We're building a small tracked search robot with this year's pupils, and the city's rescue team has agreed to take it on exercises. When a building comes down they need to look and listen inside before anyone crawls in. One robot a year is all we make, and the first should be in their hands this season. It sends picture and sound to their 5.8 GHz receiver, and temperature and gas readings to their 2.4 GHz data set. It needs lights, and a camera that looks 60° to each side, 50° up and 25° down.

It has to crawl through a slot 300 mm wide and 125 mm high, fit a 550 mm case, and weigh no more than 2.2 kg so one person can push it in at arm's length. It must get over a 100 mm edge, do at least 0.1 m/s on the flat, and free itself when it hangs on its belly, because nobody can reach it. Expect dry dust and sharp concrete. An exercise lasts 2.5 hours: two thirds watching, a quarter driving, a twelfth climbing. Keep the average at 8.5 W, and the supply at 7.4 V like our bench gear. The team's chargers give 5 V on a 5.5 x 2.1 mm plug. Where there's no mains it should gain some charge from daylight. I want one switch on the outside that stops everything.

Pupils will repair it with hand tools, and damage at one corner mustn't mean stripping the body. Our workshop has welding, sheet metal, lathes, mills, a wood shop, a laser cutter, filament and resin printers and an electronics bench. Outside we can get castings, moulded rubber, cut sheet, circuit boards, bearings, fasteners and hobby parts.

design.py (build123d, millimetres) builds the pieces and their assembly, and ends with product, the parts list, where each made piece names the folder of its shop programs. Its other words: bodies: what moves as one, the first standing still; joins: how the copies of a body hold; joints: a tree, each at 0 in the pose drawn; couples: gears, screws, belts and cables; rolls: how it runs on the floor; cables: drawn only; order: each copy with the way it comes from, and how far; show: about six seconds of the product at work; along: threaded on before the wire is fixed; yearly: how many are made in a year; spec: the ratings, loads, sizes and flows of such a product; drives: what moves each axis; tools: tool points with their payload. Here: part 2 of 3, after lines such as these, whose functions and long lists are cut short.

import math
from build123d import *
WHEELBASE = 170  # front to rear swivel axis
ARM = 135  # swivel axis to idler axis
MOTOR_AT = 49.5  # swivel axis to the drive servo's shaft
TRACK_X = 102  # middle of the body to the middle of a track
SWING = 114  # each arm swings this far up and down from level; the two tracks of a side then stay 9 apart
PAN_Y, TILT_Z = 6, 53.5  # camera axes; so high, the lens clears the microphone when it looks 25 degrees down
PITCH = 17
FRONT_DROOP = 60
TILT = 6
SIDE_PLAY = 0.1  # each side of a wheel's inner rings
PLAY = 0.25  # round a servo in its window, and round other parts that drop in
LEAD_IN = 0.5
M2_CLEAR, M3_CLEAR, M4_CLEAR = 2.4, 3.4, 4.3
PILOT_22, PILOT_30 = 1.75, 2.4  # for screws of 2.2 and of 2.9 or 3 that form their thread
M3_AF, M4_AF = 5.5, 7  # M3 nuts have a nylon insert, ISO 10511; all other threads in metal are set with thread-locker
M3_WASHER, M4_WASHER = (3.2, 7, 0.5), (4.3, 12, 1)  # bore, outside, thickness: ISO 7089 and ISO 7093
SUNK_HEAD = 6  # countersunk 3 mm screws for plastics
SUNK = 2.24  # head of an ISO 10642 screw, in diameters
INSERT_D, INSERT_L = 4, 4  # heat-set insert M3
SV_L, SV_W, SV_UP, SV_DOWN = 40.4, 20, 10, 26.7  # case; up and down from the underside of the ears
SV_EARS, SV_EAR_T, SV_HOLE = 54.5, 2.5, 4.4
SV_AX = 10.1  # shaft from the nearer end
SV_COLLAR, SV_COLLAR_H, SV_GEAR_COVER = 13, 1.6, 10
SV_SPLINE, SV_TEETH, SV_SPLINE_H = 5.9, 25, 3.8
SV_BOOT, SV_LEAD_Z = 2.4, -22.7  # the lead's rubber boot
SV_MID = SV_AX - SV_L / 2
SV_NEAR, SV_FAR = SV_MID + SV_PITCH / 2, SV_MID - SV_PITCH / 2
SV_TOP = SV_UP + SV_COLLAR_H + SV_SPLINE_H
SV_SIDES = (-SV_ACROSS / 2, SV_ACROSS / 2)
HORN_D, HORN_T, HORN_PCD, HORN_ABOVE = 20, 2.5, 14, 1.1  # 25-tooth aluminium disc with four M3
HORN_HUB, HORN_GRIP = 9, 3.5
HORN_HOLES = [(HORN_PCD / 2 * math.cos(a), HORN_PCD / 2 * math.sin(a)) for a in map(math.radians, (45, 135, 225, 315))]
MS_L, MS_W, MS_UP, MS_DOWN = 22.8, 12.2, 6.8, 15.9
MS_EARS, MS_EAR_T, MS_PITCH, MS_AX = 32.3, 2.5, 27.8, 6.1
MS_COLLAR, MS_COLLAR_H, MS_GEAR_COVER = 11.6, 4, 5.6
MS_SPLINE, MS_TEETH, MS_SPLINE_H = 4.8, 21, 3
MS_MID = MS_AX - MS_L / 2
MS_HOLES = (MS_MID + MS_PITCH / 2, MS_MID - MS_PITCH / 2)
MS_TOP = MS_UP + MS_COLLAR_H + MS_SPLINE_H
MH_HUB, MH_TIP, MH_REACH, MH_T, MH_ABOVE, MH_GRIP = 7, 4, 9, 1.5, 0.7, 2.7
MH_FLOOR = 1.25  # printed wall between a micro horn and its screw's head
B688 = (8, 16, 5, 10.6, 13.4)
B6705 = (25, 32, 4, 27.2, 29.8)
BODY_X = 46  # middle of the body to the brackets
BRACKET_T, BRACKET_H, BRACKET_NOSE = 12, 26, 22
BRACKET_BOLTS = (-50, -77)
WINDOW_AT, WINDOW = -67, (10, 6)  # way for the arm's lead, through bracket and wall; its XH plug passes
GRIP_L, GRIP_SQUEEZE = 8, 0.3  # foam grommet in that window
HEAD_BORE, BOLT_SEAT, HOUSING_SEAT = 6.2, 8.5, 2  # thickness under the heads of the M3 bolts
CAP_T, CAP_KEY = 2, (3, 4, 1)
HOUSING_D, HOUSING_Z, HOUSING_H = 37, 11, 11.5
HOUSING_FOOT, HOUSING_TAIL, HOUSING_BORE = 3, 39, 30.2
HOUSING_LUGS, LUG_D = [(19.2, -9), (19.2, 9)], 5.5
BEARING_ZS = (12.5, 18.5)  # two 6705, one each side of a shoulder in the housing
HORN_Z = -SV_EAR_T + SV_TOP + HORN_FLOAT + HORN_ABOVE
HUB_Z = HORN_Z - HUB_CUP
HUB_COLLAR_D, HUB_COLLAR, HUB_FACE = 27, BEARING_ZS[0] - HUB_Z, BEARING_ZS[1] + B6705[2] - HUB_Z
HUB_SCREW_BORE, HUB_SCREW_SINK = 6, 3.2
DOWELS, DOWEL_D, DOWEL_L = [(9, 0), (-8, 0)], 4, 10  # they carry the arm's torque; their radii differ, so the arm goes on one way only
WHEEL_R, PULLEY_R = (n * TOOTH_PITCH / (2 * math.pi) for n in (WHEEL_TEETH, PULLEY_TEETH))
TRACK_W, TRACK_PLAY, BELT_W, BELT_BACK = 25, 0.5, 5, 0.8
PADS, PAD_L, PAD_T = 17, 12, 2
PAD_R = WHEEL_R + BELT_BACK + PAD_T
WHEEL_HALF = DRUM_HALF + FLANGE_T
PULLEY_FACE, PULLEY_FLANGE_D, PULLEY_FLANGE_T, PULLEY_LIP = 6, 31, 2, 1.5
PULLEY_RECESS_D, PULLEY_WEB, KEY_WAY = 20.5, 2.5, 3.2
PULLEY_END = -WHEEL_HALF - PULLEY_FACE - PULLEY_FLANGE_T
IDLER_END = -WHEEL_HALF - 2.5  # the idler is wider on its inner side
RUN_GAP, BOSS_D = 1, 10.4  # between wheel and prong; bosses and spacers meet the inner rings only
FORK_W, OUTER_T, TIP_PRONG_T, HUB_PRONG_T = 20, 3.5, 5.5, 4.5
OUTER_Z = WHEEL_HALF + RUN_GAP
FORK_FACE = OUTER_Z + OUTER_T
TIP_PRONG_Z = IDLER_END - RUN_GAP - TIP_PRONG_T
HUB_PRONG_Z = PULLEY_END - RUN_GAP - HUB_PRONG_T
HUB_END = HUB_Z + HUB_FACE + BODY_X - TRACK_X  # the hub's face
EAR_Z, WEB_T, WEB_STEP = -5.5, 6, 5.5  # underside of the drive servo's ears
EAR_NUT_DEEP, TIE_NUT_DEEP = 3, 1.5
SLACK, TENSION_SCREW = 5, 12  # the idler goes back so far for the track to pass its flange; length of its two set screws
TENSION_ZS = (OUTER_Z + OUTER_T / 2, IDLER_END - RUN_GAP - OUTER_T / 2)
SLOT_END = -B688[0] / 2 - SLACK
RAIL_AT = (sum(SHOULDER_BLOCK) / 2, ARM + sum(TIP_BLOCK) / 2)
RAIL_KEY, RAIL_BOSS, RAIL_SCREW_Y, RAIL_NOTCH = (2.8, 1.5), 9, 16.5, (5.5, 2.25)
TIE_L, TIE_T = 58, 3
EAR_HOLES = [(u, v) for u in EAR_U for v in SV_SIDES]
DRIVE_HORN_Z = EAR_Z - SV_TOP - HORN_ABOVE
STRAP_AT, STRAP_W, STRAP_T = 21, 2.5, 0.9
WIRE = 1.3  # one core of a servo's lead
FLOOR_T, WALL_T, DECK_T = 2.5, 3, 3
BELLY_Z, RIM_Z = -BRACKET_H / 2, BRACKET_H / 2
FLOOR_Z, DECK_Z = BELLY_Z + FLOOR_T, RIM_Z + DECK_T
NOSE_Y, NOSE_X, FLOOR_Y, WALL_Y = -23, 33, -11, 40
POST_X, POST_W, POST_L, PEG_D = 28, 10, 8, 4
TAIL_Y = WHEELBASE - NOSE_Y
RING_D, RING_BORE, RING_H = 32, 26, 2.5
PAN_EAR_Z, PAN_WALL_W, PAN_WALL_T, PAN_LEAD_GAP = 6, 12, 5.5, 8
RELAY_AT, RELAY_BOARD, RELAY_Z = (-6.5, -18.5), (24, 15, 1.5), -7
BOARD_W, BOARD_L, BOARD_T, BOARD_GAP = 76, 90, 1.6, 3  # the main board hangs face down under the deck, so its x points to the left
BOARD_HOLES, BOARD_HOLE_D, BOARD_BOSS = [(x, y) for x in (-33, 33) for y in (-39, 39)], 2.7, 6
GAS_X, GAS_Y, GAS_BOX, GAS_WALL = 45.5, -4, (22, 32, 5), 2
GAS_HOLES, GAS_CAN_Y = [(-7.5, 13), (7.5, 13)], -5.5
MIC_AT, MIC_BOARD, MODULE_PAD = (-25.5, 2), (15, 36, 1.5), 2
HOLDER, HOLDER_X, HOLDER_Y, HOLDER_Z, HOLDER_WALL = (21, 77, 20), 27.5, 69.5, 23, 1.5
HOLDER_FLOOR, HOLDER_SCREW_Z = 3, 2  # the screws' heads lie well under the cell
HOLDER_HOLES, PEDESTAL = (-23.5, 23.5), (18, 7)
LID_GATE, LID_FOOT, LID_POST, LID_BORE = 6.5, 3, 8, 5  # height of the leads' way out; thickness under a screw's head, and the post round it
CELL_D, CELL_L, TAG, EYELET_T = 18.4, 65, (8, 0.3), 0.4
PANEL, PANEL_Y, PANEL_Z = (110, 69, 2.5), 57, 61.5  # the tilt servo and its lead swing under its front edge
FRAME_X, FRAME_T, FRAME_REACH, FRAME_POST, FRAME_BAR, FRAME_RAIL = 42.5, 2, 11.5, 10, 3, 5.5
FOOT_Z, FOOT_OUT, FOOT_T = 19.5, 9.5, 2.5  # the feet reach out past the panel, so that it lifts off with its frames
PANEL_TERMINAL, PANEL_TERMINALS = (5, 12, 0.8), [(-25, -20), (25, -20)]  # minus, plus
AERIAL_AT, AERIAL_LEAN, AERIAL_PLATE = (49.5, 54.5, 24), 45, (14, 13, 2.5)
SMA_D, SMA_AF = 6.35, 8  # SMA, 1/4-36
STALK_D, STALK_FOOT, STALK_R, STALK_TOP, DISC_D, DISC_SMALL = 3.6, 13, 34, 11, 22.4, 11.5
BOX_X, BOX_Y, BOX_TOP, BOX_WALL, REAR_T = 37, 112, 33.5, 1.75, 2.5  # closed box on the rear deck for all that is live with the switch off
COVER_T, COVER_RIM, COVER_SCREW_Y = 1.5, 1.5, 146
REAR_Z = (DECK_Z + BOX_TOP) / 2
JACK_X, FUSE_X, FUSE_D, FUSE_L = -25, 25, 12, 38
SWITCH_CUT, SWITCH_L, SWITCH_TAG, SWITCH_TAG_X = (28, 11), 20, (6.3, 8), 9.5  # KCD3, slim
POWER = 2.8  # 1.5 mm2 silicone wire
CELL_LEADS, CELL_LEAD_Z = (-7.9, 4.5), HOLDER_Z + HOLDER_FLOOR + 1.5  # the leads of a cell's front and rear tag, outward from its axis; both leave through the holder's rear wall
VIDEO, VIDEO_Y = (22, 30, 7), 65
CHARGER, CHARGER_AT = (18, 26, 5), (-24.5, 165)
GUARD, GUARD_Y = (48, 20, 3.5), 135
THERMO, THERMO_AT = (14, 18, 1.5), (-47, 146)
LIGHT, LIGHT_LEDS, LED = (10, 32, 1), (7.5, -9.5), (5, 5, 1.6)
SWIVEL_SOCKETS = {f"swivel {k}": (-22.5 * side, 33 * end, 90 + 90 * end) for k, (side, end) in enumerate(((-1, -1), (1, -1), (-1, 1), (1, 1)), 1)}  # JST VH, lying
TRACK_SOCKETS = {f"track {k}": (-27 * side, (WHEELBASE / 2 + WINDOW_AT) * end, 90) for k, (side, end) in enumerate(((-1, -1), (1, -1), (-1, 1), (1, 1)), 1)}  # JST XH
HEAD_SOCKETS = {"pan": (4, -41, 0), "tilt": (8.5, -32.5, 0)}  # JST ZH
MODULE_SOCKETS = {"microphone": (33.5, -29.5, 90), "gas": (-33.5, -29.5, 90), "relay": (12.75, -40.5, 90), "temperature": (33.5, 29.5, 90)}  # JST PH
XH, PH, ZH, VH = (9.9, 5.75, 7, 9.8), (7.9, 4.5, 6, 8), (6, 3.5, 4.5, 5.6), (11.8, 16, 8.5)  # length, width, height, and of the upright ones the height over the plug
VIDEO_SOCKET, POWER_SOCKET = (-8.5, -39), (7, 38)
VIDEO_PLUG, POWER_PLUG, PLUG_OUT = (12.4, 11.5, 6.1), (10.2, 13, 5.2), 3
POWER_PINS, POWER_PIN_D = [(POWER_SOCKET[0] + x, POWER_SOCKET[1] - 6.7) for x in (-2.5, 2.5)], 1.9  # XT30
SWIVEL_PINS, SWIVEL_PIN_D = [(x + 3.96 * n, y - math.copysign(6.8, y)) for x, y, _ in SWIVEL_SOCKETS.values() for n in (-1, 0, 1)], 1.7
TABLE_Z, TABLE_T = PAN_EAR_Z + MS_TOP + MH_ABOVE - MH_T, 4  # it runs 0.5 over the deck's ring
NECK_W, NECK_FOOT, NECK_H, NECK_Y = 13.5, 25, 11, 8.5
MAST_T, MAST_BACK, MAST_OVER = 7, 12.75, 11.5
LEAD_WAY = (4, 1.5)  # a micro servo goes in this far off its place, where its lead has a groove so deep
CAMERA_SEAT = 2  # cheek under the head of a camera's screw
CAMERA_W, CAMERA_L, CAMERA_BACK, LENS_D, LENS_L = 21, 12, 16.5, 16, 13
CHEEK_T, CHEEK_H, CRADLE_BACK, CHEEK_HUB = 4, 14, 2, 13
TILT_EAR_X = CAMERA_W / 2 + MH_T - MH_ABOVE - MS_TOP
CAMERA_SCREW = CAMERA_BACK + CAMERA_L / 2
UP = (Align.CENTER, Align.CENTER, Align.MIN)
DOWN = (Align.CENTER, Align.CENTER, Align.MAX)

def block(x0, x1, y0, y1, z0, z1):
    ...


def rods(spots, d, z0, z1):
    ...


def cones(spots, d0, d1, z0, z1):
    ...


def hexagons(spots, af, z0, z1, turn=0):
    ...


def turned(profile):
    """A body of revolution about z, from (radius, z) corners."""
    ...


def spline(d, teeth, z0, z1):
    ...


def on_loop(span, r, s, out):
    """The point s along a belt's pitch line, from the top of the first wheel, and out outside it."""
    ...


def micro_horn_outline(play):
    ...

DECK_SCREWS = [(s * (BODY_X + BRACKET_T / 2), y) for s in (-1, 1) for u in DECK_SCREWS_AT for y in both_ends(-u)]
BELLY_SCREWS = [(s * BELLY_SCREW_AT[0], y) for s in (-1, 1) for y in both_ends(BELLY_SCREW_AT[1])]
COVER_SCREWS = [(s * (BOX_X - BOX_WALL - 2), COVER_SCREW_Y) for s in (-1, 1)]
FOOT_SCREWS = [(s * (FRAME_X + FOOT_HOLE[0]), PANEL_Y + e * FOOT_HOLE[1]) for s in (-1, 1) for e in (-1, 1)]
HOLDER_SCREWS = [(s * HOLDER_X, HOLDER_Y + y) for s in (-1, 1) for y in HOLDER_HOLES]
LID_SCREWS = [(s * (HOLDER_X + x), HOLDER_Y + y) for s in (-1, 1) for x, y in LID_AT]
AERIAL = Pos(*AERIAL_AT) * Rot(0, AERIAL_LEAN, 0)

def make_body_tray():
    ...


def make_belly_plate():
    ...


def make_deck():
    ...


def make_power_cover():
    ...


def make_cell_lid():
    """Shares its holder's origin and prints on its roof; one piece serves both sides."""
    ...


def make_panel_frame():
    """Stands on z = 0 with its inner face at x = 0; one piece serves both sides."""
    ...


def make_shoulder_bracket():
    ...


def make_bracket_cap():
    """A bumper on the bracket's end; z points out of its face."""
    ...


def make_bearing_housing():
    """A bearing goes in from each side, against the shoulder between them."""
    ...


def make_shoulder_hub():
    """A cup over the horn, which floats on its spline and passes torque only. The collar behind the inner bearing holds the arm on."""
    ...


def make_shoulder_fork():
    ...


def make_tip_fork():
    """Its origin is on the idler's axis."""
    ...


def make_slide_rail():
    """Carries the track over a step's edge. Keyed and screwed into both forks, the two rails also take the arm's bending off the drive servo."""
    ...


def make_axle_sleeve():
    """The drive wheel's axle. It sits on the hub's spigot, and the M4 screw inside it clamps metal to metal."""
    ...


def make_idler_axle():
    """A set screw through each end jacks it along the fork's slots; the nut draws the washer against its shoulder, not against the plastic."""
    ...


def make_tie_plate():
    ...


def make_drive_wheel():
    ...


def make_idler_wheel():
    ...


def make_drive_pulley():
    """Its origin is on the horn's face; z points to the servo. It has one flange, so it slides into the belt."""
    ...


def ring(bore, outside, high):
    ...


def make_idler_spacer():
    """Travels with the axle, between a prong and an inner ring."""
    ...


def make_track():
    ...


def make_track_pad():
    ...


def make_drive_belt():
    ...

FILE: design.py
def make_cable_tie():
    """Closed round the shoulder fork's prong and the lead on its +y edge."""
    w, top = FORK_W / 2, FORK_W / 2 + WIRE + 0.3
    with BuildPart() as tie:
        add(block(-STRAP_W / 2, STRAP_W / 2, -w - STRAP_T, top + STRAP_T, -HUB_PRONG_T / 2 - STRAP_T, HUB_PRONG_T / 2 + STRAP_T))
        fillet(tie.edges().filter_by(Axis.X), STRAP_T)
        add(block(-2, 2, top, top + 3.5, -2.2, 2.2))
        add(block(-2, 2, -w, top, -HUB_PRONG_T / 2, HUB_PRONG_T / 2), mode=Mode.SUBTRACT)
    return tie.part


# ================================================================ camera head
def make_turntable():
    """Its underside is z = 0; the neck faces -y, and the mast behind it carries the tilt servo."""
    axis, x1 = TILT_Z - TABLE_Z, TILT_EAR_X
    with BuildPart() as table:
        Cylinder(RING_D / 2, TABLE_T, align=UP)
        chamfer(table.edges().group_by(Axis.Z)[-1], LEAD_IN)
        with BuildSketch(Plane.XZ.offset(MS_W / 2 + PLAY)):
            with BuildLine():
                Polyline((NECK_W / 2, TABLE_T + NECK_H - 2), (NECK_W / 2, TABLE_T + NECK_H), (-NECK_W / 2, TABLE_T + NECK_H), (-NECK_W / 2, TABLE_T + NECK_H - 2))
                TangentArc((-NECK_W / 2, TABLE_T + NECK_H - 2), (-NECK_FOOT / 2, TABLE_T), tangent=(0, -1))
                Line((-NECK_FOOT / 2, TABLE_T), (NECK_FOOT / 2, TABLE_T))
                TangentArc((NECK_W / 2, TABLE_T + NECK_H - 2), (NECK_FOOT / 2, TABLE_T), tangent=(0, -1))
            make_face()
        extrude(amount=NECK_Y - MS_W / 2 - PLAY, dir=(0, -1, 0))
        with BuildSketch(Plane.YZ.offset(x1 - MAST_T)):
            Polygon((-NECK_Y, TABLE_T), (MAST_BACK, TABLE_T), (MAST_BACK, axis + MAST_OVER - 4), (MAST_BACK - 4, axis + MAST_OVER), (4 - NECK_Y, axis + MAST_OVER), (-NECK_Y, axis + MAST_OVER - 4), align=None)
            with Locations((LEAD_WAY[0] / 2, axis + MS_MID)):  # the servo goes through at the back, with its lead in the groove, and slides forward
                Rectangle(MS_W + 2 * PLAY + LEAD_WAY[0], MS_L + 2 * PLAY, mode=Mode.SUBTRACT)
            with Locations((LEAD_WAY[0], axis + MS_AX + PLAY)):
                Rectangle(LEAD_WAY[0], 2 * LEAD_WAY[1], mode=Mode.SUBTRACT)
            with Locations(*[(0, axis + u) for u in MS_HOLES]):
                Circle(PILOT_22 / 2, mode=Mode.SUBTRACT)
        extrude(amount=MAST_T)
        extrude(micro_horn_outline(0.1), amount=MH_T, mode=Mode.SUBTRACT)
        add(rods([(0, 0)], M2_CLEAR, 0, TABLE_T) + rods([(0, 0)], 4.6, MH_T + MH_FLOOR, TABLE_T), mode=Mode.SUBTRACT)
    return table.part


def make_camera_cradle():
    """Its origin is on the tilt axis; the camera looks along -y. The right cheek sits on the horn."""
    w, h, front = CAMERA_W / 2, CHEEK_H / 2, -CAMERA_SCREW - 4
    with BuildPart() as cradle:
        add(block(-w - CHEEK_T, w + CHEEK_T, front, CRADLE_BACK - CAMERA_BACK, -h, h))
        add(block(-w, w, front, -CAMERA_BACK, -h, h), mode=Mode.SUBTRACT)
        with BuildSketch(Plane.YZ.offset(w)):
            Polygon((front, -h), (-CAMERA_BACK, -h), (-h - 1, -CHEEK_HUB), (h - 2, -CHEEK_HUB), (h, 2 - CHEEK_HUB), (h, h - 3), (h - 3, h), (front, h), align=None)
            with Locations((4.5 - CAMERA_BACK, -2)):  # the camera's lead leaves here
                SlotCenterToCenter(3, 3, rotation=90, mode=Mode.SUBTRACT)
        extrude(amount=CHEEK_T)
        add(block(-1, w - 1, -CAMERA_BACK, CRADLE_BACK - CAMERA_BACK, -5, 1), mode=Mode.SUBTRACT)
        side = Plane(origin=(w, 0, 0), x_dir=(0, 0, -1), z_dir=(1, 0, 0))
        extrude(side * micro_horn_outline(0.1), amount=MH_T, dir=(1, 0, 0), mode=Mode.SUBTRACT)
        add([side * hole for hole in rods([(0, 0)], M2_CLEAR, 0, CHEEK_T) + rods([(0, 0)], 4.6, MH_T + MH_FLOOR, CHEEK_T)], mode=Mode.SUBTRACT)
        add([side * hole for hole in rods([(0, -CAMERA_SCREW)], M2_CLEAR, -CAMERA_W - CHEEK_T, CHEEK_T)], mode=Mode.SUBTRACT)
        for z0, z1 in ((CAMERA_SEAT, CHEEK_T), (-CAMERA_W - CHEEK_T, -CAMERA_W - CAMERA_SEAT)):
            add(side * rods([(0, -CAMERA_SCREW)], 4.6, z0, z1)[0], mode=Mode.SUBTRACT)
    return cradle.part


# ================================================================ boards
def make_main_board():
    with BuildPart() as board:
        with BuildSketch():
            Rectangle(BOARD_W, BOARD_L)
            with Locations(*BOARD_HOLES):
                Circle(BOARD_HOLE_D / 2, mode=Mode.SUBTRACT)
            with Locations(*POWER_PINS):
                Circle(POWER_PIN_D / 2, mode=Mode.SUBTRACT)
            with Locations(*SWIVEL_PINS):
                Circle(SWIVEL_PIN_D / 2, mode=Mode.SUBTRACT)
        extrude(amount=BOARD_T)
    return board.part


def make_light_board():
    with BuildPart() as board:
        Box(*LIGHT, align=UP)
    return board.part


# ================================================================ bought units, to their catalogue sizes
def servo_case(length, width, up, down, ears, ear_t, ax, holes, hole_d, collar, collar_h, cover, shaft):
    mid = ax - length / 2
    with BuildPart() as case:
        with BuildSketch(Plane.XY.offset(-down)):
            with Locations((mid, 0)):
                RectangleRounded(length, width, width / 20)
        extrude(amount=up + down)
        with BuildSketch():
            with Locations((mid, 0)):
                RectangleRounded(ears, width, width / 12)
            with Locations(*holes):
                Circle(hole_d / 2, mode=Mode.SUBTRACT)
        extrude(amount=ear_t)
        add(rods([(0, 0)], collar, up, up + collar_h) + rods([(-collar / 2 - 0.15 * cover, 0)], cover, up, up + collar_h))
        add(rods([(0, 0)], shaft + 0.1, up + collar_h - 7, up + collar_h), mode=Mode.SUBTRACT)
    return case.part


def servo_output(d, teeth, top, high, screw):
    with BuildPart() as output:
        add(rods([(0, 0)], d, top - high - 7, top - high))
        add(spline(d - 0.02, teeth, top - high, top))
        add(rods([(0, 0)], screw, top - 7, top), mode=Mode.SUBTRACT)
    return output.part


def make_servo_case():
    with BuildPart() as case:
        add(servo_case(SV_L, SV_W, SV_UP, SV_DOWN, SV_EARS, SV_EAR_T, SV_AX, [(u, v) for u in (SV_NEAR, SV_FAR) for v in SV_SIDES], SV_HOLE, SV_COLLAR, SV_COLLAR_H, SV_GEAR_COVER, SV_SPLINE))
        add(block(SV_AX, SV_AX + SV_BOOT, -2.5, 2.5, SV_LEAD_Z - 1.25, SV_LEAD_Z + 1.25))
    return case.part


def make_servo_output():
    return servo_output(SV_SPLINE, SV_TEETH, SV_TOP, SV_SPLINE_H, 3)


def make_servo_horn():
    """Its origin is the end of the servo's spline."""
    with BuildPart() as horn:
        add(rods([(0, 0)], HORN_D, HORN_ABOVE - HORN_T, HORN_ABOVE) + rods([(0, 0)], HORN_HUB, -HORN_GRIP, 0))
        add([spline(SV_SPLINE, SV_TEETH, -HORN_GRIP, 0)] + rods([(0, 0)], 3.2, 0, HORN_ABOVE) + rods(HORN_HOLES, 3, HORN_ABOVE - HORN_T, HORN_ABOVE), mode=Mode.SUBTRACT)
    return horn.part


def make_micro_servo_case():
    return servo_case(MS_L, MS_W, MS_UP, MS_DOWN, MS_EARS, MS_EAR_T, MS_AX, [(u, 0) for u in MS_HOLES], M2_CLEAR, MS_COLLAR, MS_COLLAR_H, MS_GEAR_COVER, MS_SPLINE)


def make_micro_servo_output():
    return servo_output(MS_SPLINE, MS_TEETH, MS_TOP, MS_SPLINE_H, 2)


def make_micro_horn():
    with BuildPart() as horn:
        extrude(Pos(0, 0, MH_ABOVE - MH_T) * micro_horn_outline(0), amount=MH_T)
        add(rods([(0, 0)], MH_HUB, -MH_GRIP, 0))
        add([spline(MS_SPLINE, MS_TEETH, -MH_GRIP, 0)] + rods([(0, 0)], 2.2, 0, MH_ABOVE), mode=Mode.SUBTRACT)
    return horn.part


def make_inner_ring(size):
    bore, _, width, land, _ = size
    with BuildPart() as ring:
        add(turned([(bore / 2, 0), (land / 2, 0), (land / 2, width), (bore / 2, width)]))
    return ring.part


def make_outer_ring(size):
    """With its balls and shields."""
    _, outside, width, land, inside = size
    with BuildPart() as ring:
        add(turned([(inside / 2, 0), (outside / 2, 0), (outside / 2, width), (inside / 2, width), (inside / 2, width - 0.3), (land / 2 + 0.05, width - 0.3), (land / 2 + 0.05, 0.3), (inside / 2, 0.3)]))
    return ring.part


def cross_recess(head, top):
    arm, slot = 0.28 * head, 0.055 * head
    return [block(-arm, arm, -slot, slot, top - 0.22 * head, top), block(-slot, slot, -arm, arm, top - 0.22 * head, top)]


def make_pan_screw(d, length, head, high, point=0.0):
    """ISO 7045, or a tapping screw if it has a point."""
    tip = [(0.1 * d, -length), (d / 2, point - length)] if point else [(0.38 * d, -length), (d / 2, 0.12 * d - length)]
    with BuildPart() as screw:
        add(turned([(0, -length), *tip, (d / 2, 0), (head / 2, 0), (head / 2, 0.45 * high), (0.42 * head, 0.78 * high), (0.29 * head, high), (0, high)]))
        add(cross_recess(head, high), mode=Mode.SUBTRACT)
    return screw.part


def make_sunk_screw(length):
    with BuildPart() as screw:
        add(turned([(0, -length), (0.1, -length), (1.5, 3.6 - length), (1.5, -1.5), (SUNK_HEAD / 2, 0), (0, 0)]))
        add(cross_recess(SUNK_HEAD, 0), mode=Mode.SUBTRACT)
    return screw.part


def make_socket_screw(d, length, head, key):
    """ISO 4762."""
    crown = [(head / 2, d - 0.3), (head / 2 - 0.3, d)]
    with BuildPart() as screw:
        add(turned([(0, -length), (0.38 * d, -length), (d / 2, 0.12 * d - length), (d / 2, 0), (head / 2, 0), *crown, (0, d)]))
        add(hexagons([(0, 0)], key, 0.45 * d, d), mode=Mode.SUBTRACT)
    return screw.part


def make_nut(d, af, high):
    with BuildPart() as nut:
        add(hexagons([(0, 0)], af, 0, high))
        Hole(d / 2)
    return nut.part


def make_lock_nut(d, af):
    """ISO 10511."""
    with BuildPart() as nut:
        add(hexagons([(0, 0)], af, 0, 0.8 * d) + cones([(0, 0)], 0.95 * af, 0.8 * af, 0.8 * d, d + 1))
        Hole(d / 2)
    return nut.part


def make_sunk_socket_screw(d, length, key):
    """ISO 10642."""
    with BuildPart() as screw:
        add(turned([(0, -length), (0.4 * d, -length), (d / 2, 0.1 * d - length), (d / 2, (1 - SUNK) * d / 2), (SUNK * d / 2, 0), (0, 0)]))
        add(hexagons([(0, 0)], key, -0.44 * d, 0), mode=Mode.SUBTRACT)
    return screw.part


def make_button_screw(length):
    """ISO 7380, M3."""
    with BuildPart() as screw:
        add(turned([(0, -length), (1.15, -length), (1.5, 0.35 - length), (1.5, 0), (2.85, 0), (2.85, 0.25), (2.6, 0.66), (1.9, 1.25), (1.25, 1.65), (0, 1.65)]))
        add(hexagons([(0, 0)], 2, 0.6, 1.65), mode=Mode.SUBTRACT)
    return screw.part


def make_set_screw(length):
    """ISO 4026, M3."""
    with BuildPart() as screw:
        add(turned([(0, -length), (1.15, -length), (1.5, 0.35 - length), (1.5, 0), (0, 0)]))
        add(hexagons([(0, 0)], 1.5, -2, 0), mode=Mode.SUBTRACT)
    return screw.part


def make_dowel():
    with BuildPart() as dowel:
        Cylinder(DOWEL_D / 2, DOWEL_L, align=UP)
        chamfer(dowel.edges().filter_by(GeomType.CIRCLE), 0.4)
    return dowel.part


def make_lead_grip():
    """A foam grommet, slit to go round the lead; it is pushed into the window once the plug is through."""
    with BuildPart() as grip:
        Box(*[size + 2 * GRIP_SQUEEZE for size in WINDOW], GRIP_L, align=DOWN)
        Box(3 * WIRE + PLAY, WIRE + PLAY, GRIP_L, align=DOWN, mode=Mode.SUBTRACT)
    return grip.part


def make_insert():
    with BuildPart() as insert:
        Cylinder(INSERT_D / 2, INSERT_L, align=DOWN)
        Hole(1.5)
    return insert.part


def make_camera():
    """Its back is at y = 0."""
    w, side = CAMERA_W / 2, Plane.YZ
    with BuildPart() as camera:
        add(block(-w, w, -CAMERA_L, 0, -w, w))
        fillet(camera.edges().filter_by(Axis.Y), 2.5)
        r = LENS_D / 2
        add(Plane.XZ.offset(CAMERA_L) * turned([(0, 0), (6, 0), (6, 1), (r - 0.5, 1), (r - 0.5, 3.5), (6, 3.5), (6, 5), (r, 6), (r, LENS_L - 1), (r - 1, LENS_L), (5.5, LENS_L), (4.5, LENS_L - 2), (0, LENS_L - 2)]))
        add([side * hole for e in (-1, 1) for hole in rods([(-CAMERA_L / 2, 0)], 2, e * (w - 5), e * w)], mode=Mode.SUBTRACT)
    return camera.part


def make_camera_lens():
    with BuildPart() as lens:
        with BuildSketch(Plane.XZ):
            with BuildLine():
                Polyline((4.4, 0), (0, 0), (0, 1.5))
                TangentArc((0, 1.5), (4.4, 0), tangent=(1, 0))
            make_face()
        revolve(axis=Axis.Z)
    return lens.part


def make_cell():
    with BuildPart() as cell:
        add(turned([(0, 0), (CELL_D / 2 - 0.4, 0), (CELL_D / 2, 0.5), (CELL_D / 2, CELL_L - 1.7), (CELL_D / 2 - 0.4, CELL_L - 1.2), (3.3, CELL_L - 1.2), (3.3, CELL_L), (0, CELL_L)]))
    return cell.part


def make_cell_holder():
    w, l, h = HOLDER
    with BuildPart() as holder:
        Box(w, l, h - 1, align=UP)
        fillet(holder.edges().filter_by(Axis.Y).group_by(Axis.Z)[-1], 3)
        add(block(1.1 - w / 2, w / 2 - 1.1, HOLDER_WALL - l / 2, l / 2 - HOLDER_WALL, HOLDER_FLOOR, h), mode=Mode.SUBTRACT)
        add(block(-w, w, -l / 4, l / 4, h / 2 - 1, h), mode=Mode.SUBTRACT)
        for e in (-1, 1):  # lips that snap over the cell
            add([block(e * (w / 2 - 1.1), e * (CELL_D / 2 - 0.5), y - 3, y + 3, HOLDER_FLOOR + CELL_D / 2 + 3.2, HOLDER_FLOOR + CELL_D / 2 + 4.4) for y in HOLDER_HOLES])
        spots = [(0, y) for y in HOLDER_HOLES]
        add(cones(spots, 3, SUNK_HEAD, HOLDER_SCREW_Z - 1.5, HOLDER_SCREW_Z) + rods(spots, SUNK_HEAD, HOLDER_SCREW_Z, HOLDER_FLOOR) + rods(spots, 3.2, 0, HOLDER_FLOOR), mode=Mode.SUBTRACT)
        add(Plane.XZ * rods([(0, HOLDER_FLOOR + CELL_D / 2)], 2.5, -l / 2, l / 2)[0], mode=Mode.SUBTRACT)
        far, near = map(abs, CELL_LEADS)
        with BuildSketch(Plane.XZ.offset(-l / 2)):  # ways out for the leads
            with Locations(*[(e * (far + near) / 2, CELL_LEAD_Z - HOLDER_Z) for e in (-1, 1)]):
                SlotCenterToCenter(far - near, POWER + 2 * PLAY)
        extrude(amount=HOLDER_WALL, mode=Mode.SUBTRACT)
    return holder.part


def make_insulating_dot():
    with BuildPart() as dot:  # over a holder's screws and over its rear eyelet
        Cylinder(SUNK_HEAD / 2 - 0.1, 0.5, align=UP)
    return dot.part


def make_holder_eyelet():
    """Riveted through the holder's end wall, whose outer face is z = 0."""
    t = EYELET_T
    with BuildPart() as eyelet:
        add(turned([(0.75, -t), (2, -t), (2, 0), (1.25, 0), (1.25, HOLDER_WALL), (2, HOLDER_WALL), (2, HOLDER_WALL + t), (0.75, HOLDER_WALL + t)]))
    return eyelet.part


def make_cell_contact():
    """A folded nickel tag, spot-welded to the cell and soldered to eyelet and lead: the cells are built in, and charged in place."""
    (width, t), near, far = TAG, HOLDER_WALL + EYELET_T, (HOLDER[1] - CELL_L) / 2
    with BuildPart() as tag:
        with BuildSketch(Plane.YZ):
            with Locations((0, (near + far) / 2)):
                SlotOverall(14, far - near)
                SlotOverall(14 - 2 * t, far - near - 2 * t, mode=Mode.SUBTRACT)
            with Locations((3.5, 0)):
                Rectangle(CELL_D, CELL_D, align=(Align.MIN, Align.CENTER), mode=Mode.SUBTRACT)
        extrude(amount=width / 2, both=True)
    return tag.part


def solar_cells():
    with BuildSketch(Plane.XY.offset(PANEL[2] - 0.3)) as cells:
        with GridLocations(10.5, 0, 10, 1):
            Rectangle(9.7, 63.2)
    return [Solid.extrude(face, (0, 0, 0.3)) for face in cells.sketch.faces()]


def make_solar_panel():
    with BuildPart() as panel:
        Box(*PANEL, align=UP)
        fillet(panel.edges().filter_by(Axis.Z), 1.5)
        add(solar_cells(), mode=Mode.SUBTRACT)
    return panel.part


def make_solar_cells():
    with BuildPart() as cells:
        add(solar_cells())
    return cells.part


def make_module(size, board_t=1.2):
    """A small board with its screening can or coil."""
    w, l, h = size
    with BuildPart() as module:
        Box(w, l, board_t, align=UP)
        Box(w - 5, l - 7, h, align=UP)
    return module.part


def make_finned_module(size):
    w, l, h = size
    with BuildPart() as module:
        Box(w, l, h, align=UP)
        with Locations((0, -3, h)):
            with GridLocations(3, 0, 6, 1):
                Box(1.5, l - 14, 3, mode=Mode.SUBTRACT)
    return module.part


def make_gas_board():
    with BuildPart() as board:
        Box(20, GAS_BOX[1], 1.5, align=UP)
        add(block(-5, 1, 2, 9, -4.5, 0))  # its plug
        add(rods(GAS_HOLES, M2_CLEAR, 0, 1.5), mode=Mode.SUBTRACT)
    return board.part


def make_gas_sensor():
    with BuildPart() as can:
        add(turned([(0, 0), (9.5, 0), (9.5, 4.5), (8.5, 5.5), (7.5, 5.5), (7.5, 6.5), (7, 11.5), (6, 12.8), (0, 13)]))
    return can.part


def make_microphone_board():
    w, l, t = MIC_BOARD
    with BuildPart() as board:
        Box(w, l, t, align=UP)
        add(block(-5, 5, l / 2 - 7, l / 2, t, t + 3))  # its plug
        add(block(-6, -1, -12, -6, t, t + 1.5))  # amplifier
        Hole(M2_CLEAR / 2)
    return board.part


def make_microphone():
    with BuildPart() as capsule:
        add(turned([(0, 0), (4.85, 0), (4.85, 6.7), (3.8, 6.7), (3.8, 6.3), (0, 6.3)]))
    return capsule.part


def make_microphone_cloth():
    with BuildPart() as cloth:
        Cylinder(3.8, 0.4, align=UP)
    return cloth.part


def make_trimmer():
    with BuildPart() as trimmer:
        Box(4.8, 9.5, 9.5, align=UP)
        add(rods([(1, -3.2)], 2.2, 9.5, 11))
    return trimmer.part


def make_relay_module():
    w, l, t = RELAY_BOARD
    with BuildPart() as module:
        Box(w, l, t, align=UP)
        add(block(0.5 - w / 2, 15.5 - w / 2, -l / 2, -0.3, t, t + 10))  # screw terminal
        add(block(0.5 - w / 2, 15.5 - w / 2, 0.2, l / 2, t, t + 15))  # relay
        for x in (3 - w / 2, 8 - w / 2, 13 - w / 2):
            add(block(x - 1.5, x + 1.5, -l / 2, 2 - l / 2, t + 2, t + 6), mode=Mode.SUBTRACT)
            add(rods([(x, -l / 4)], 3.2, t + 8.5, t + 10), mode=Mode.SUBTRACT)
    return module.part


def make_temperature_module():
    w, l, t = THERMO
    with BuildPart() as module:
        Box(w, l, t, align=UP)
        add(rods([(0, l / 2 - 3)], 4.6, t, t + 7))
        add(block(-4, 4, -l / 2, 5 - l / 2, t, t + 3))  # its plug
        Hole(M2_CLEAR / 2)
    return module.part


def make_socket(length, width, high, over_plug):
    """An upright socket with its keyed plug in it."""
    with BuildPart() as socket:
        Box(length, width, high, align=UP)
        Box(length - 1.6, width - 1.6, over_plug, align=UP)
        with GridLocations(length / 2, 0, 2, 1):
            with Locations((0, -width / 2, high)):
                Box(1, 1.2, high / 2, align=DOWN, mode=Mode.SUBTRACT)
    return socket.part


def make_chip(size):
    """An indicator lamp, or a terminal's strip of solder."""
    with BuildPart() as chip:
        Box(*size, align=UP)
        chamfer(chip.edges().group_by(Axis.Z)[-1], size[2] / 3)
    return chip.part


def make_side_socket(width, length, high):
    """A lying socket with its keyed plug, whose wires leave along -y."""
    with BuildPart() as socket:
        Box(width, length, high, align=UP)
        add(block(1 - width / 2, width / 2 - 1, -length / 2 - PLUG_OUT, 0, 0.8, high - 0.8))
    return socket.part


def make_led():
    with BuildPart() as led:
        Box(*LED, align=UP)
        add(cones([(0, 0)], 3.4, 4.2, LED[2] - 0.3, LED[2]), mode=Mode.SUBTRACT)
    return led.part


def make_aerial_socket():
    """SMA bulkhead jack; z = 0 is the outer face of its seat."""
    t = AERIAL_PLATE[2]
    with BuildPart() as socket:
        add(rods([(0, 0)], SMA_D, -t, 6.5) + hexagons([(0, 0)], SMA_AF, -t - 1.5, -t) + rods([(0, 0)], 3, -t - 4, -t))
    return socket.part


def aerial_top():
    """Where the stalk ends upright, in the socket's coordinates."""
    a = math.radians(AERIAL_LEAN)
    return Pos(STALK_R * (math.cos(a) - 1), 0, STALK_FOOT + STALK_R * math.sin(a)) * Rot(0, -AERIAL_LEAN, 0)


def make_aerial_stalk():
    with BuildPart() as stalk:
        add(hexagons([(0, 0)], SMA_AF, 2, 8) + rods([(0, 0)], 5, 8, STALK_FOOT))
        add(rods([(0, 0)], SMA_D, 2, 6.5), mode=Mode.SUBTRACT)
        with BuildSketch(Plane.XY.offset(STALK_FOOT)):
            Circle(STALK_D / 2)
        revolve(axis=Axis((-STALK_R, 0, STALK_FOOT), (0, -1, 0)), revolution_arc=AERIAL_LEAN)
        add(aerial_top() * rods([(0, 0)], STALK_D, 0, STALK_TOP + 5.5)[0])
    return stalk.part


def make_aerial_discs():
    with BuildPart() as discs:
        for d, z in ((DISC_SMALL, 0), (DISC_D, STALK_TOP + 1), (DISC_D, STALK_TOP + 5)):
            add(rods([(0, 0)], d, z, z + 1.2))
        add(rods([(0, 0)], STALK_D, 0, STALK_TOP + 5.5), mode=Mode.SUBTRACT)
    return discs.part


def make_switch():
    (w, h), (tag_w, tag_l) = SWITCH_CUT, SWITCH_TAG
    with BuildPart() as switch:
        Box(w + 3, h + 3, 2, align=UP)
        Box(w, h, SWITCH_L, align=DOWN)
        with BuildSketch(Plane.XZ):  # snap wedges
            Polygon((w / 2, -REAR_T), (w / 2 + 0.6, -REAR_T), (w / 2, -8), align=None)
            mirror(about=Plane.YZ)
        extrude(amount=2.8, both=True)
        with Locations((-SWITCH_TAG_X, 0, -SWITCH_L), (SWITCH_TAG_X, 0, -SWITCH_L)):
            Box(0.8, tag_w, tag_l, align=DOWN)
        with BuildSketch(Plane.XZ):
            Polygon((2 - w / 2, 2), (w / 2 - 2, 2), (w / 2 - 2, 6), (0, 3), (2 - w / 2, 3), align=None)
        extrude(amount=h / 2 - 1, both=True)
    return switch.part


def make_jack():
    with BuildPart() as jack:
        add(turned([(0, -13), (3.25, -13), (3.25, -8), (4, -8), (4, 0), (5, 0), (5, 2), (2.8, 2), (2.8, -7), (1, -7), (1, 0), (0, 0)]))
    return jack.part


def make_fuse_holder():
    r = FUSE_D / 2
    with BuildPart() as holder:
        add(turned([(0, -FUSE_L), (r - 1, -FUSE_L), (r - 1, -10), (r, -10), (r, 0), (r + 1.5, 0), (r + 1.5, 2), (r, 2), (r, 8), (0, 8)]))
        add(block(-4, 4, -0.5, 0.5, 7, 8), mode=Mode.SUBTRACT)
    return holder.part


# ================================================================ places
def sine(angle):
    return math.sin(math.radians(angle))


FRONT_DROP = ARM * sine(FRONT_DROOP - PITCH)
REAR_DROOP = math.degrees(math.asin((FRONT_DROP - WHEELBASE * sine(PITCH)) / ARM)) - PITCH
BODY = Pos(0, 0, FRONT_DROP + PAD_R) * Rot(-PITCH, 0, 0)
CORNERS = [("front left", -1, -1, FRONT_DROOP), ("front right", 1, -1, FRONT_DROOP), ("rear left", -1, 1, REAR_DROOP), ("rear right", 1, 1, REAR_DROOP)]
DROOPS = [droop for *_, droop in CORNERS]
UPS = [side * end for _, side, end, _ in CORNERS]  # 1 where a shoulder's y points up
SHOULDERS = [BODY * Plane(origin=(side * BODY_X, WHEELBASE * (end > 0), 0), x_dir=(0, end, 0), z_dir=(side, 0, 0)).location for _, side, end, _ in CORNERS]
SWIVELS = [shoulder * Rot(0, 0, -up * droop) for shoulder, up, droop in zip(SHOULDERS, UPS, DROOPS)]
ARMS = [swivel * Pos(0, 0, TRACK_X - BODY_X) for swivel in SWIVELS]
FLIP = Rot(0, 180, 0)
MOTORS = [arm * Pos(MOTOR_AT, 0, EAR_Z) * FLIP for arm in ARMS]
WHEEL_BEARINGS = [(0, PULLEY_END), (0, WHEEL_HALF - B688[2]), (ARM, IDLER_END), (ARM, WHEEL_HALF - B688[2])]
RAILS = [arm * Rot(a, 0, 0) for arm in ARMS for a in (0, 180)]
TO_FRONT, TO_RIGHT = Rot(90, 0, 0), Rot(0, 90, 0)
PAN_SERVO = BODY * Pos(0, PAN_Y, PAN_EAR_Z) * Rot(0, 0, -90)
TABLE = BODY * Pos(0, PAN_Y, TABLE_Z)
TILT_SERVO = BODY * Plane(origin=(TILT_EAR_X, PAN_Y, TILT_Z), x_dir=(0, 0, 1), z_dir=(1, 0, 0)).location
CRADLE = BODY * Pos(0, PAN_Y, TILT_Z) * Rot(-TILT, 0, 0)
PAN_SHAFT, TILT_SHAFT = BODY * Pos(0, PAN_Y, PAN_EAR_Z), CRADLE * Pos(TILT_EAR_X, 0, 0) * TO_RIGHT
BOARD = BODY * Pos(0, WHEELBASE / 2, RIM_Z - BOARD_GAP) * FLIP
LIGHTS = [BODY * Pos(s * POST_X, NOSE_Y, 0) * TO_FRONT for s in (-1, 1)]
HOLDERS = [BODY * Pos(s * HOLDER_X, HOLDER_Y, HOLDER_Z) for s in (-1, 1)]
LIDS = [holder * Rot(0, 0, 90 - 90 * s) for holder, s in zip(HOLDERS, (-1, 1))]
CELL_AXES = [holder * Pos(0, 0, HOLDER_FLOOR + CELL_D / 2) * Rot(-90 * s, 0, 0) for holder, s in zip(HOLDERS, (-1, 1))]
HOLDER_ENDS = [holder * Rot(0, 0, a) * Pos(0, HOLDER[1] / 2, HOLDER_FLOOR + CELL_D / 2) * TO_FRONT for holder in HOLDERS for a in (0, 180)]  # rear, front
MIC = BODY * Pos(*MIC_AT, DECK_Z + MODULE_PAD)
GAS = BODY * Pos(GAS_X, GAS_Y, DECK_Z + GAS_BOX[2])
RELAY = BODY * Pos(*RELAY_AT, RELAY_Z)
REAR = BODY * Pos(0, TAIL_Y, REAR_Z) * Rot(-90, 0, 0)
M3_PAN, M2_PAN, ST22_PAN, ST29_PAN = (5.6, 2.4), (4, 1.6), (4.2, 1.8, 1.8), (5.5, 2.4, 2.3)
M3_CAP, LAMP = (5.5, 2.5), (1.6, 2, 1.2)


def each(places, piece, spots=((0, 0),), z=0, turn=Location()):
    return [place * Pos(x, y, z) * turn * piece for place in places for x, y in spots]


def pad_places(k):
    """Evenly round a track, from the pad that it stands on."""
    slope = DROOPS[k] + CORNERS[k][2] * PITCH
    first, pitch = ARM + WHEEL_R * math.radians(90 + UPS[k] * (90 - slope)), 2 * (ARM + math.pi * WHEEL_R) / PADS
    feet = [[Vector(*on_loop(ARM, WHEEL_R, first + n * pitch, out)) for out in (BELT_BACK, BELT_BACK + PAD_T)] for n in range(PADS)]
    return [ARMS[k] * Plane(origin=foot, x_dir=(top - foot).cross(Vector(0, 0, 1)), z_dir=top - foot).location for foot, top in feet]


def on_board(sockets, piece):
    return [BOARD * Pos(x, y, BOARD_T) * Rot(0, 0, turn) * piece for x, y, turn in sockets.values()]


if __name__ == "__main__":
    servo, output, horn = make_servo_case(), make_servo_output(), make_servo_horn()
    micro, micro_output, micro_horn = make_micro_servo_case(), make_micro_servo_output(), make_micro_horn()
    m3 = {length: make_pan_screw(3, length, *M3_PAN) for length in (5, 6, 10, 16, 20)}
    m3_nut, m2x6 = make_lock_nut(3, M3_AF), make_pan_screw(2, 6, *M2_PAN)
    small_screw, long_screw, sunk_screw, cell = make_pan_screw(2.2, 6.5, *ST22_PAN), make_pan_screw(2.2, 9.5, *ST22_PAN), make_sunk_screw(12), make_cell()
    inner_688, outer_688, inner_6705, outer_6705 = make_inner_ring(B688), make_outer_ring(B688), make_inner_ring(B6705), make_outer_ring(B6705)
    tie, frame, grip, socket, dot, insert = make_cable_tie(), make_panel_frame(), make_lead_grip(), make_socket(*XH), make_insulating_dot(), make_insert()
    spacer, set_screw, pad, lamp = make_idler_spacer(), make_set_screw(TENSION_SCREW), make_track_pad(), make_chip(LAMP)
    near, far, bolts = [(SV_NEAR, v) for v in SV_SIDES], [(SV_FAR, v) for v in SV_SIDES], [(u, 0) for u in BRACKET_BOLTS]
    mic_front = MIC * Pos(0, -MIC_BOARD[1] / 2, 5) * TO_FRONT
    assembly = Compound(children=[
        BODY * make_body_tray(),  # Body tray-1
        BODY * make_deck(),  # Deck-1
        *each([BODY], sunk_screw, DECK_SCREWS, DECK_Z),  # Deck screw
        BODY * make_power_cover(),  # Power cover-1
        *each([BODY], small_screw, COVER_SCREWS, BOX_TOP + COVER_T),  # Cover screw
        BODY * make_belly_plate(),  # Belly plate-1

        *each([BODY], make_sunk_socket_screw(3, 6, 2), BELLY_SCREWS, BELLY_Z, FLIP),  # Belly screw
        *each([BODY], insert, BELLY_SCREWS, FLOOR_Z, FLIP),  # Belly insert
        *each(SHOULDERS, make_shoulder_bracket()),  # Shoulder bracket
        *each(SHOULDERS, m3[16], bolts, BOLT_SEAT),  # Bracket bolt
        *each(SHOULDERS, m3_nut, bolts, -WALL_T, FLIP),  # Bracket nut
        *each(SHOULDERS, grip, [(WINDOW_AT, 0)], BRACKET_T),  # Lead grip
        *each(SHOULDERS, make_bracket_cap(), [(BRACKET_NOSE, 0)], BRACKET_T / 2, TO_RIGHT),  # Bracket cap
        *each(SHOULDERS, make_pan_screw(2.9, 9.5, *ST29_PAN), [(BRACKET_NOSE + CAP_T, 0)], BRACKET_T / 2, TO_RIGHT),  # Cap screw
        *each(SHOULDERS, servo, z=-SV_EAR_T),  # Swivel servo
        *each(SWIVELS, output, z=-SV_EAR_T),  # Swivel servo output
        *each(SWIVELS, horn, z=HORN_Z - HORN_ABOVE),  # Swivel horn
        *each(SHOULDERS, m3[16], near, BOLT_SEAT),  # Servo bolt
        *each(SHOULDERS, m3[20], far, HOUSING_Z + HOUSING_SEAT),  # Housing bolt
        *each(SHOULDERS, m3_nut, near + far, -SV_EAR_T, FLIP * Rot(0, 0, 30)),  # Servo nut
        *each(SHOULDERS, make_bearing_housing(), z=HOUSING_Z),  # Bearing housing
        *each(SHOULDERS, long_screw, HOUSING_LUGS, HOUSING_Z + HOUSING_FOOT),  # Housing screw
        *[shoulder * Pos(0, 0, z) * outer_6705 for shoulder in SHOULDERS for z in BEARING_ZS],  # Shoulder bearing outer
        *[swivel * Pos(0, 0, z) * inner_6705 for swivel in SWIVELS for z in BEARING_ZS],  # Shoulder bearing inner
        *each(SWIVELS, make_shoulder_hub(), z=HUB_Z),  # Shoulder hub
        *each(SWIVELS, make_socket_screw(3, 8, *M3_CAP), HORN_HOLES, HUB_Z + HUB_FACE - HUB_SCREW_SINK),  # Hub screw
        *each(ARMS, make_dowel(), DOWELS, HUB_END - DOWEL_L / 2),  # Hub dowel
        *each(ARMS, make_shoulder_fork()),  # Shoulder fork
        *each(ARMS, make_tip_fork(), [(ARM, 0)]),  # Tip fork
        *each(ARMS, make_tie_plate(), [(MOTOR_AT - SV_MID, 0)], FORK_FACE),  # Tie plate
        *each(ARMS, m3[10], EAR_HOLES, FORK_FACE + TIE_T),  # Tie bolt
        *each(ARMS, m3_nut, EAR_HOLES, OUTER_Z + TIE_NUT_DEEP, FLIP * Rot(0, 0, 30)),  # Tie nut
        *each(RAILS, make_slide_rail()),  # Slide rail
        *each(RAILS, make_sunk_screw(16), [(u, RAIL_SCREW_Y) for u in RAIL_AT], turn=Rot(-90, 0, 0)),  # Rail screw
        *each(MOTORS, servo),  # Drive servo
        *each(MOTORS, output),  # Drive servo output
        *each(MOTORS, horn, z=SV_TOP),  # Drive horn
        *each(MOTORS, m3[6], z=SV_TOP + HORN_ABOVE),  # Drive horn screw
        *each(ARMS, ring(*M3_WASHER), EAR_HOLES, EAR_Z - SV_EAR_T, FLIP),  # Ear washer
        *each(ARMS, make_button_screw(12), EAR_HOLES, EAR_Z - SV_EAR_T - M3_WASHER[2], FLIP),  # Ear bolt
        *each(ARMS, m3_nut, EAR_HOLES, EAR_Z + WEB_T - EAR_NUT_DEEP, Rot(0, 0, 30)),  # Ear nut
        *each(ARMS, make_drive_pulley(), [(MOTOR_AT, 0)], DRIVE_HORN_Z),  # Drive pulley
        *each(MOTORS, m3[5], HORN_HOLES, SV_TOP + HORN_ABOVE + PULLEY_WEB),  # Pulley screw
        *each(ARMS, make_drive_belt(), z=-WHEEL_HALF - PULLEY_FACE / 2),  # Drive belt
        *each(ARMS, make_drive_wheel()),  # Drive wheel
        *each(ARMS, make_idler_wheel(), [(ARM, 0)]),  # Idler wheel
        *[arm * Pos(u, 0, z) * outer_688 for arm in ARMS for u, z in WHEEL_BEARINGS],  # Wheel bearing outer
        *[arm * Pos(u, 0, z) * inner_688 for arm in ARMS for u, z in WHEEL_BEARINGS],  # Wheel bearing inner
        *each(ARMS, make_axle_sleeve()),  # Axle sleeve
        *each(ARMS, make_sunk_socket_screw(4, 60, 2.5), z=FORK_FACE),  # Shoulder axle
        *each(ARMS, make_idler_axle(), [(ARM, 0)]),  # Idler axle
        *[arm * Pos(ARM, 0, z + SIDE_PLAY / 2) * spacer for arm in ARMS for z in (WHEEL_HALF, IDLER_END - RUN_GAP)],  # Idler spacer
        *[arm * Pos(ARM + SLOT_END + TENSION_SCREW, 0, z) * TO_RIGHT * set_screw for arm in ARMS for z in TENSION_ZS],  # Tension screw
        *each(ARMS, ring(*M4_WASHER), [(ARM, 0)], TIP_PRONG_Z),  # Axle washer
        *each(ARMS, make_nut(4, M4_AF, 2), [(ARM, 0)], TIP_PRONG_Z, FLIP),  # Axle nut
        *each(ARMS, make_track()),  # Track
        *[place * pad for k in range(4) for place in pad_places(k)],  # Track pad
        *[arm * Pos(STRAP_AT, 0, HUB_PRONG_Z + HUB_PRONG_T / 2) * Rot(0, 0, 90 - 90 * up) * tie for arm, up in zip(ARMS, UPS)],  # Cable tie
        PAN_SERVO * micro,  # Pan servo-1
        PAN_SHAFT * micro_output,  # Pan servo output-1
        TILT_SERVO * micro,  # Tilt servo-1
        TILT_SHAFT * micro_output,  # Tilt servo output-1
        *each([PAN_SERVO, TILT_SERVO], long_screw, [(u, 0) for u in MS_HOLES], MS_EAR_T),  # Micro servo screw
        *each([PAN_SHAFT, TILT_SHAFT], micro_horn, z=MS_TOP),  # Micro horn
        *each([PAN_SHAFT, TILT_SHAFT], m2x6, z=MS_TOP + MH_ABOVE + MH_FLOOR),  # Micro horn screw
        TABLE * make_turntable(),  # Turntable-1
        CRADLE * make_camera_cradle(),  # Camera cradle-1
        CRADLE * Pos(0, -CAMERA_BACK, 0) * make_camera(),  # Camera-1
        CRADLE * Pos(0, 2 - CAMERA_BACK - CAMERA_L - LENS_L, 0) * TO_FRONT * make_camera_lens(),  # Camera lens-1
        *[CRADLE * Pos(s * (CAMERA_W / 2 + CAMERA_SEAT), -CAMERA_SCREW, 0) * Rot(0, 90 * s, 0) * m2x6 for s in (-1, 1)],  # Camera screw
        BOARD * make_main_board(),  # Main board-1
        *each([BOARD], ring(3.2, BOARD_BOSS, BOARD_GAP), BOARD_HOLES, -BOARD_GAP),  # Board spacer
        *each([BOARD], long_screw, BOARD_HOLES, BOARD_T),  # Board screw
        *on_board(SWIVEL_SOCKETS, make_side_socket(*VH)),  # Swivel connector
        *on_board(TRACK_SOCKETS, socket),  # Lead connector
        *on_board(HEAD_SOCKETS, make_socket(*ZH)),  # Head connector
        *on_board(MODULE_SOCKETS, make_socket(*PH)),  # Module connector
        BOARD * Pos(*VIDEO_SOCKET, BOARD_T) * make_side_socket(*VIDEO_PLUG),  # Video connector-1
        BOARD * Pos(*POWER_SOCKET, BOARD_T) * Rot(0, 0, 180) * make_side_socket(*POWER_PLUG),  # Power connector-1
        RELAY * make_relay_module(),  # Relay module-1
        RELAY * Pos(8.5, -2, RELAY_BOARD[2]) * Rot(0, 0, 90) * socket,  # Relay plug-1
        RELAY * Pos(4.55, -6, RELAY_BOARD[2]) * lamp,  # Relay lamp-1
        *each(LIGHTS, make_light_board()),  # Light board
        *each(LIGHTS, make_led(), [(0, y) for y in LIGHT_LEDS], LIGHT[2]),  # LED
        *each(HOLDERS, make_cell_holder()),  # Cell holder
        *each(HOLDER_ENDS, make_holder_eyelet()),  # Holder eyelet
        *each(HOLDER_ENDS, make_cell_contact()),  # Cell contact
        *each([BODY], sunk_screw, HOLDER_SCREWS, HOLDER_Z + HOLDER_SCREW_Z),  # Holder screw
        *each([BODY], dot, HOLDER_SCREWS, HOLDER_Z + HOLDER_SCREW_Z), *each(HOLDER_ENDS[::2], dot, z=-EYELET_T, turn=FLIP),  # Insulating dot
        CELL_AXES[0] * Pos(0, 0, -CELL_L / 2) * cell,  # Green cell-1
        CELL_AXES[1] * Pos(0, 0, -CELL_L / 2) * cell,  # Blue cell-1
        *each(LIDS, make_cell_lid()),  # Cell lid
        *each([BODY], long_screw, LID_SCREWS, HOLDER_Z + LID_FOOT),  # Lid screw
        BODY * Pos(0, VIDEO_Y, DECK_Z) * make_finned_module(VIDEO),  # Video transmitter-1
        BODY * Pos(*CHARGER_AT, DECK_Z) * make_module(CHARGER),  # Solar charger-1
        BODY * Pos(0, GUARD_Y, DECK_Z) * make_module(GUARD),  # Protection board-1
        GAS * make_gas_board(),  # Gas sensor board-1
        GAS * Pos(0, GAS_CAN_Y, 1.5) * make_gas_sensor(),  # Gas sensor-1
        MIC * make_microphone_board(),  # Microphone board-1
        mic_front * make_microphone(),  # Microphone-1
        mic_front * Pos(0, 0, 6.3) * make_microphone_cloth(),  # Microphone cloth-1
        MIC * Pos(4.3, -10, MIC_BOARD[2]) * make_trimmer(),  # Microphone trimmer-1
        MIC * Pos(6.6, -16.5, MIC_BOARD[2]) * lamp,  # Microphone lamp-1
        BODY * Pos(*THERMO_AT, DECK_Z + MODULE_PAD) * make_temperature_module(),  # Temperature sensor-1
        *each([GAS], small_screw, GAS_HOLES, 1.5),  # Gas sensor screw
        *each([BODY], small_screw, [MIC_AT, THERMO_AT], DECK_Z + MODULE_PAD + MIC_BOARD[2]),  # Module screw
        BODY * AERIAL * make_aerial_socket(),  # Aerial socket-1
        BODY * AERIAL * make_nut(SMA_D, SMA_AF, 1.6),  # Aerial nut-1
        BODY * AERIAL * make_aerial_stalk(),  # Aerial stalk-1
        BODY * AERIAL * aerial_top() * make_aerial_discs(),  # Aerial discs-1
        REAR * make_switch(),  # Main switch-1
        REAR * Pos(JACK_X, 0, 0) * make_jack(),  # Charging socket-1
        REAR * Pos(JACK_X, 0, -REAR_T - 2) * make_nut(8, 10, 2),  # Socket nut-1
        REAR * Pos(FUSE_X, 0, 0) * make_fuse_holder(),  # Fuse holder-1
        REAR * Pos(FUSE_X, 0, -REAR_T - 2.5) * make_nut(FUSE_D, 14, 2.5),  # Fuse nut-1
        *each([BODY], insert, FOOT_SCREWS, FOOT_Z),  # Insert
        *[BODY * Pos(s * FRAME_X, PANEL_Y, FOOT_Z) * Rot(0, 0, 90 - 90 * s) * frame for s in (-1, 1)],  # Panel frame
        *each([BODY], make_socket_screw(3, 6, *M3_CAP), FOOT_SCREWS, FOOT_Z + FOOT_T),  # Frame screw
        BODY * Pos(0, PANEL_Y, PANEL_Z) * make_solar_panel(),  # Solar panel-1
        BODY * Pos(0, PANEL_Y, PANEL_Z) * make_solar_cells(),  # Solar cells-1
        *each([BODY * Pos(0, PANEL_Y, PANEL_Z)], make_chip(PANEL_TERMINAL), PANEL_TERMINALS, turn=FLIP),  # Panel terminal
    ])

# ================================================================ product
RED, BLACK = "#b5191d plastic", "black plastic"
SWIVEL_SERVO = "hobby servo standard 65 g, digital, steel gears, two ball bearings, 270 deg, 6 to 8.4 V, 3.2 N m at 7.4 V, 4 A"
DRIVE_SERVO = "hobby servo standard 55 g, metal gears, turns on and on, 6 to 8.4 V, 1 N m at 7.4 V, 1.4 A"
MICRO_SERVO = "hobby servo micro 9 g, plastic gears, 0.15 N m, 0.7 A"
CAMERA = "FPV camera 21 mm, 5 V 0.5 W, M12 lens"
HOLDER_UNIT = "battery holder 1 x 18650, 77 x 21 x 20, with solder eyelets"
CELL_UNIT = "18650 lithium cell 3.7 V 3 Ah, 25 A, with spot-welded nickel tags"
THIN_BEARING = "ball bearing 6705-2RS, 25 x 32 x 4, 1.1 kN"
PANEL_UNIT = "small solar panel 5 V 1 W, 110 x 69 x 2.5, epoxy"
GAS_UNIT = "gas sensor module MQ-2, 5 V 0.8 W"
MIC_UNIT = "microphone module with electret capsule 9.7 mm, 5 V"
RELAY_UNIT = "relay module 5 V, one channel, 2 A, with screw terminal and plug"
AERIAL_UNIT = "pagoda antenna 5.8 GHz on a semi-rigid stalk, SMA plug"


def spot(place, *p):
    return [round(v, 3) for v in (place * Pos(*p)).position]


def way(place, *v):
    return [round(c, 5) for c in (place * Pos(*v)).position - place.position]


def names(piece, count=1, corner=0):
    """The copies of a piece that belong to one corner."""
    return [f"{piece}-{corner * count + k + 1}" for k in range(count)]


def made(name, material="PETG", finish=RED, **more):
    return {name: {"folder": name.lower().replace(" ", "_"), "material": material, "finish": finish, **more}}


def unit(name, material, finish, grams, **more):
    return {"bought": name, "material": material, "finish": finish, "grams": grams, **more}


def thread(d, pitch, start, end, male=False):
    return {"male": male, "d": d, "pitch": pitch, "from": list(start), "to": list(end)}


def put(copies, place=BODY, v=(0, 0, 1), travel=40):
    return {"put": [copies] if isinstance(copies, str) else copies, "from": way(place, *v), "travel": travel}


def corner_bodies(k):
    name, c = CORNERS[k][0], lambda piece, count=1: names(piece, count, k)
    on_arm = {1: ("Swivel servo output", "Swivel horn", "Shoulder hub", "Shoulder fork", "Tip fork", "Tie plate", "Drive servo", "Axle sleeve", "Shoulder axle", "Idler axle", "Axle washer", "Axle nut",
                  "Drive belt", "Track", "Cable tie"),
              2: ("Shoulder bearing inner", "Hub dowel", "Slide rail", "Idler spacer", "Tension screw"),
              4: ("Hub screw", "Tie bolt", "Tie nut", "Ear bolt", "Ear washer", "Ear nut", "Rail screw", "Wheel bearing inner"), PADS: ("Track pad",)}
    return {f"{name} arm": [copy for count, pieces in on_arm.items() for piece in pieces for copy in c(piece, count)],
            f"{name} pulley": c("Drive servo output") + c("Drive horn") + c("Drive horn screw") + c("Drive pulley") + c("Pulley screw", 4),
            f"{name} drive wheel": c("Drive wheel") + c("Wheel bearing outer", 4)[:2],
            f"{name} idler": c("Idler wheel") + c("Wheel bearing outer", 4)[2:]}


def corner_joints(k):
    """A swivel's angle counts upward; wheels and pulleys count forward."""
    name, _, end, droop = CORNERS[k]
    turning = [("track", "pulley", MOTOR_AT, DRIVE_HORN_Z), ("drive wheel", "drive wheel", 0, 0), ("idler", "idler", ARM, 0)]
    return [{"name": f"{name} swivel", "type": "hinge", "on": "body", "moves": f"{name} arm", "at": spot(SHOULDERS[k], 0, 0, (sum(BEARING_ZS) + B6705[2]) / 2), "axis": [end, 0, 0],
             "range": [round(droop - SWING), round(droop + SWING)]},
            *[{"name": f"{name} {joint}", "type": "hinge", "on": f"{name} arm", "moves": f"{name} {body}", "at": spot(ARMS[k], u, 0, z), "axis": [1, 0, 0]} for joint, body, u, z in turning]]


def shoulder_steps(k):
    name, c, s, inward = CORNERS[k][0], lambda piece, count=1: names(piece, count, k), SHOULDERS[k], (0, 0, -1)
    rings = [list(pair) for pair in zip(c("Shoulder bearing outer", 2), c("Shoulder bearing inner", 2))]
    return [{"group": f"{name} shoulder", "steps": [
                {"put": c("Shoulder bracket")}, put(c("Swivel servo") + c("Swivel servo output"), s, inward), put(c("Servo bolt", 2), s), put(c("Servo nut", 4)[:2], s, inward),
                {"group": f"{name} bearing", "steps": [
                    {"put": c("Bearing housing")}, put(rings[0], s, inward), put(c("Shoulder hub"), s, inward), put(rings[1], s), put(c("Hub dowel", 2), s), put(c("Swivel horn"), s, inward), put(c("Hub screw", 4), s)]},
                put(f"@{name} bearing", s), put(c("Housing bolt", 2), s), put(c("Servo nut", 4)[2:], s, inward), put(c("Housing screw", 2), s),
                put(c("Bracket cap"), s, (1, 0, 0)), put(c("Cap screw"), s, (1, 0, 0))]},
            put(f"@{name} shoulder", s, travel=60), put(c("Bracket bolt", 2), s), put(c("Bracket nut", 2), s, inward, 10)]
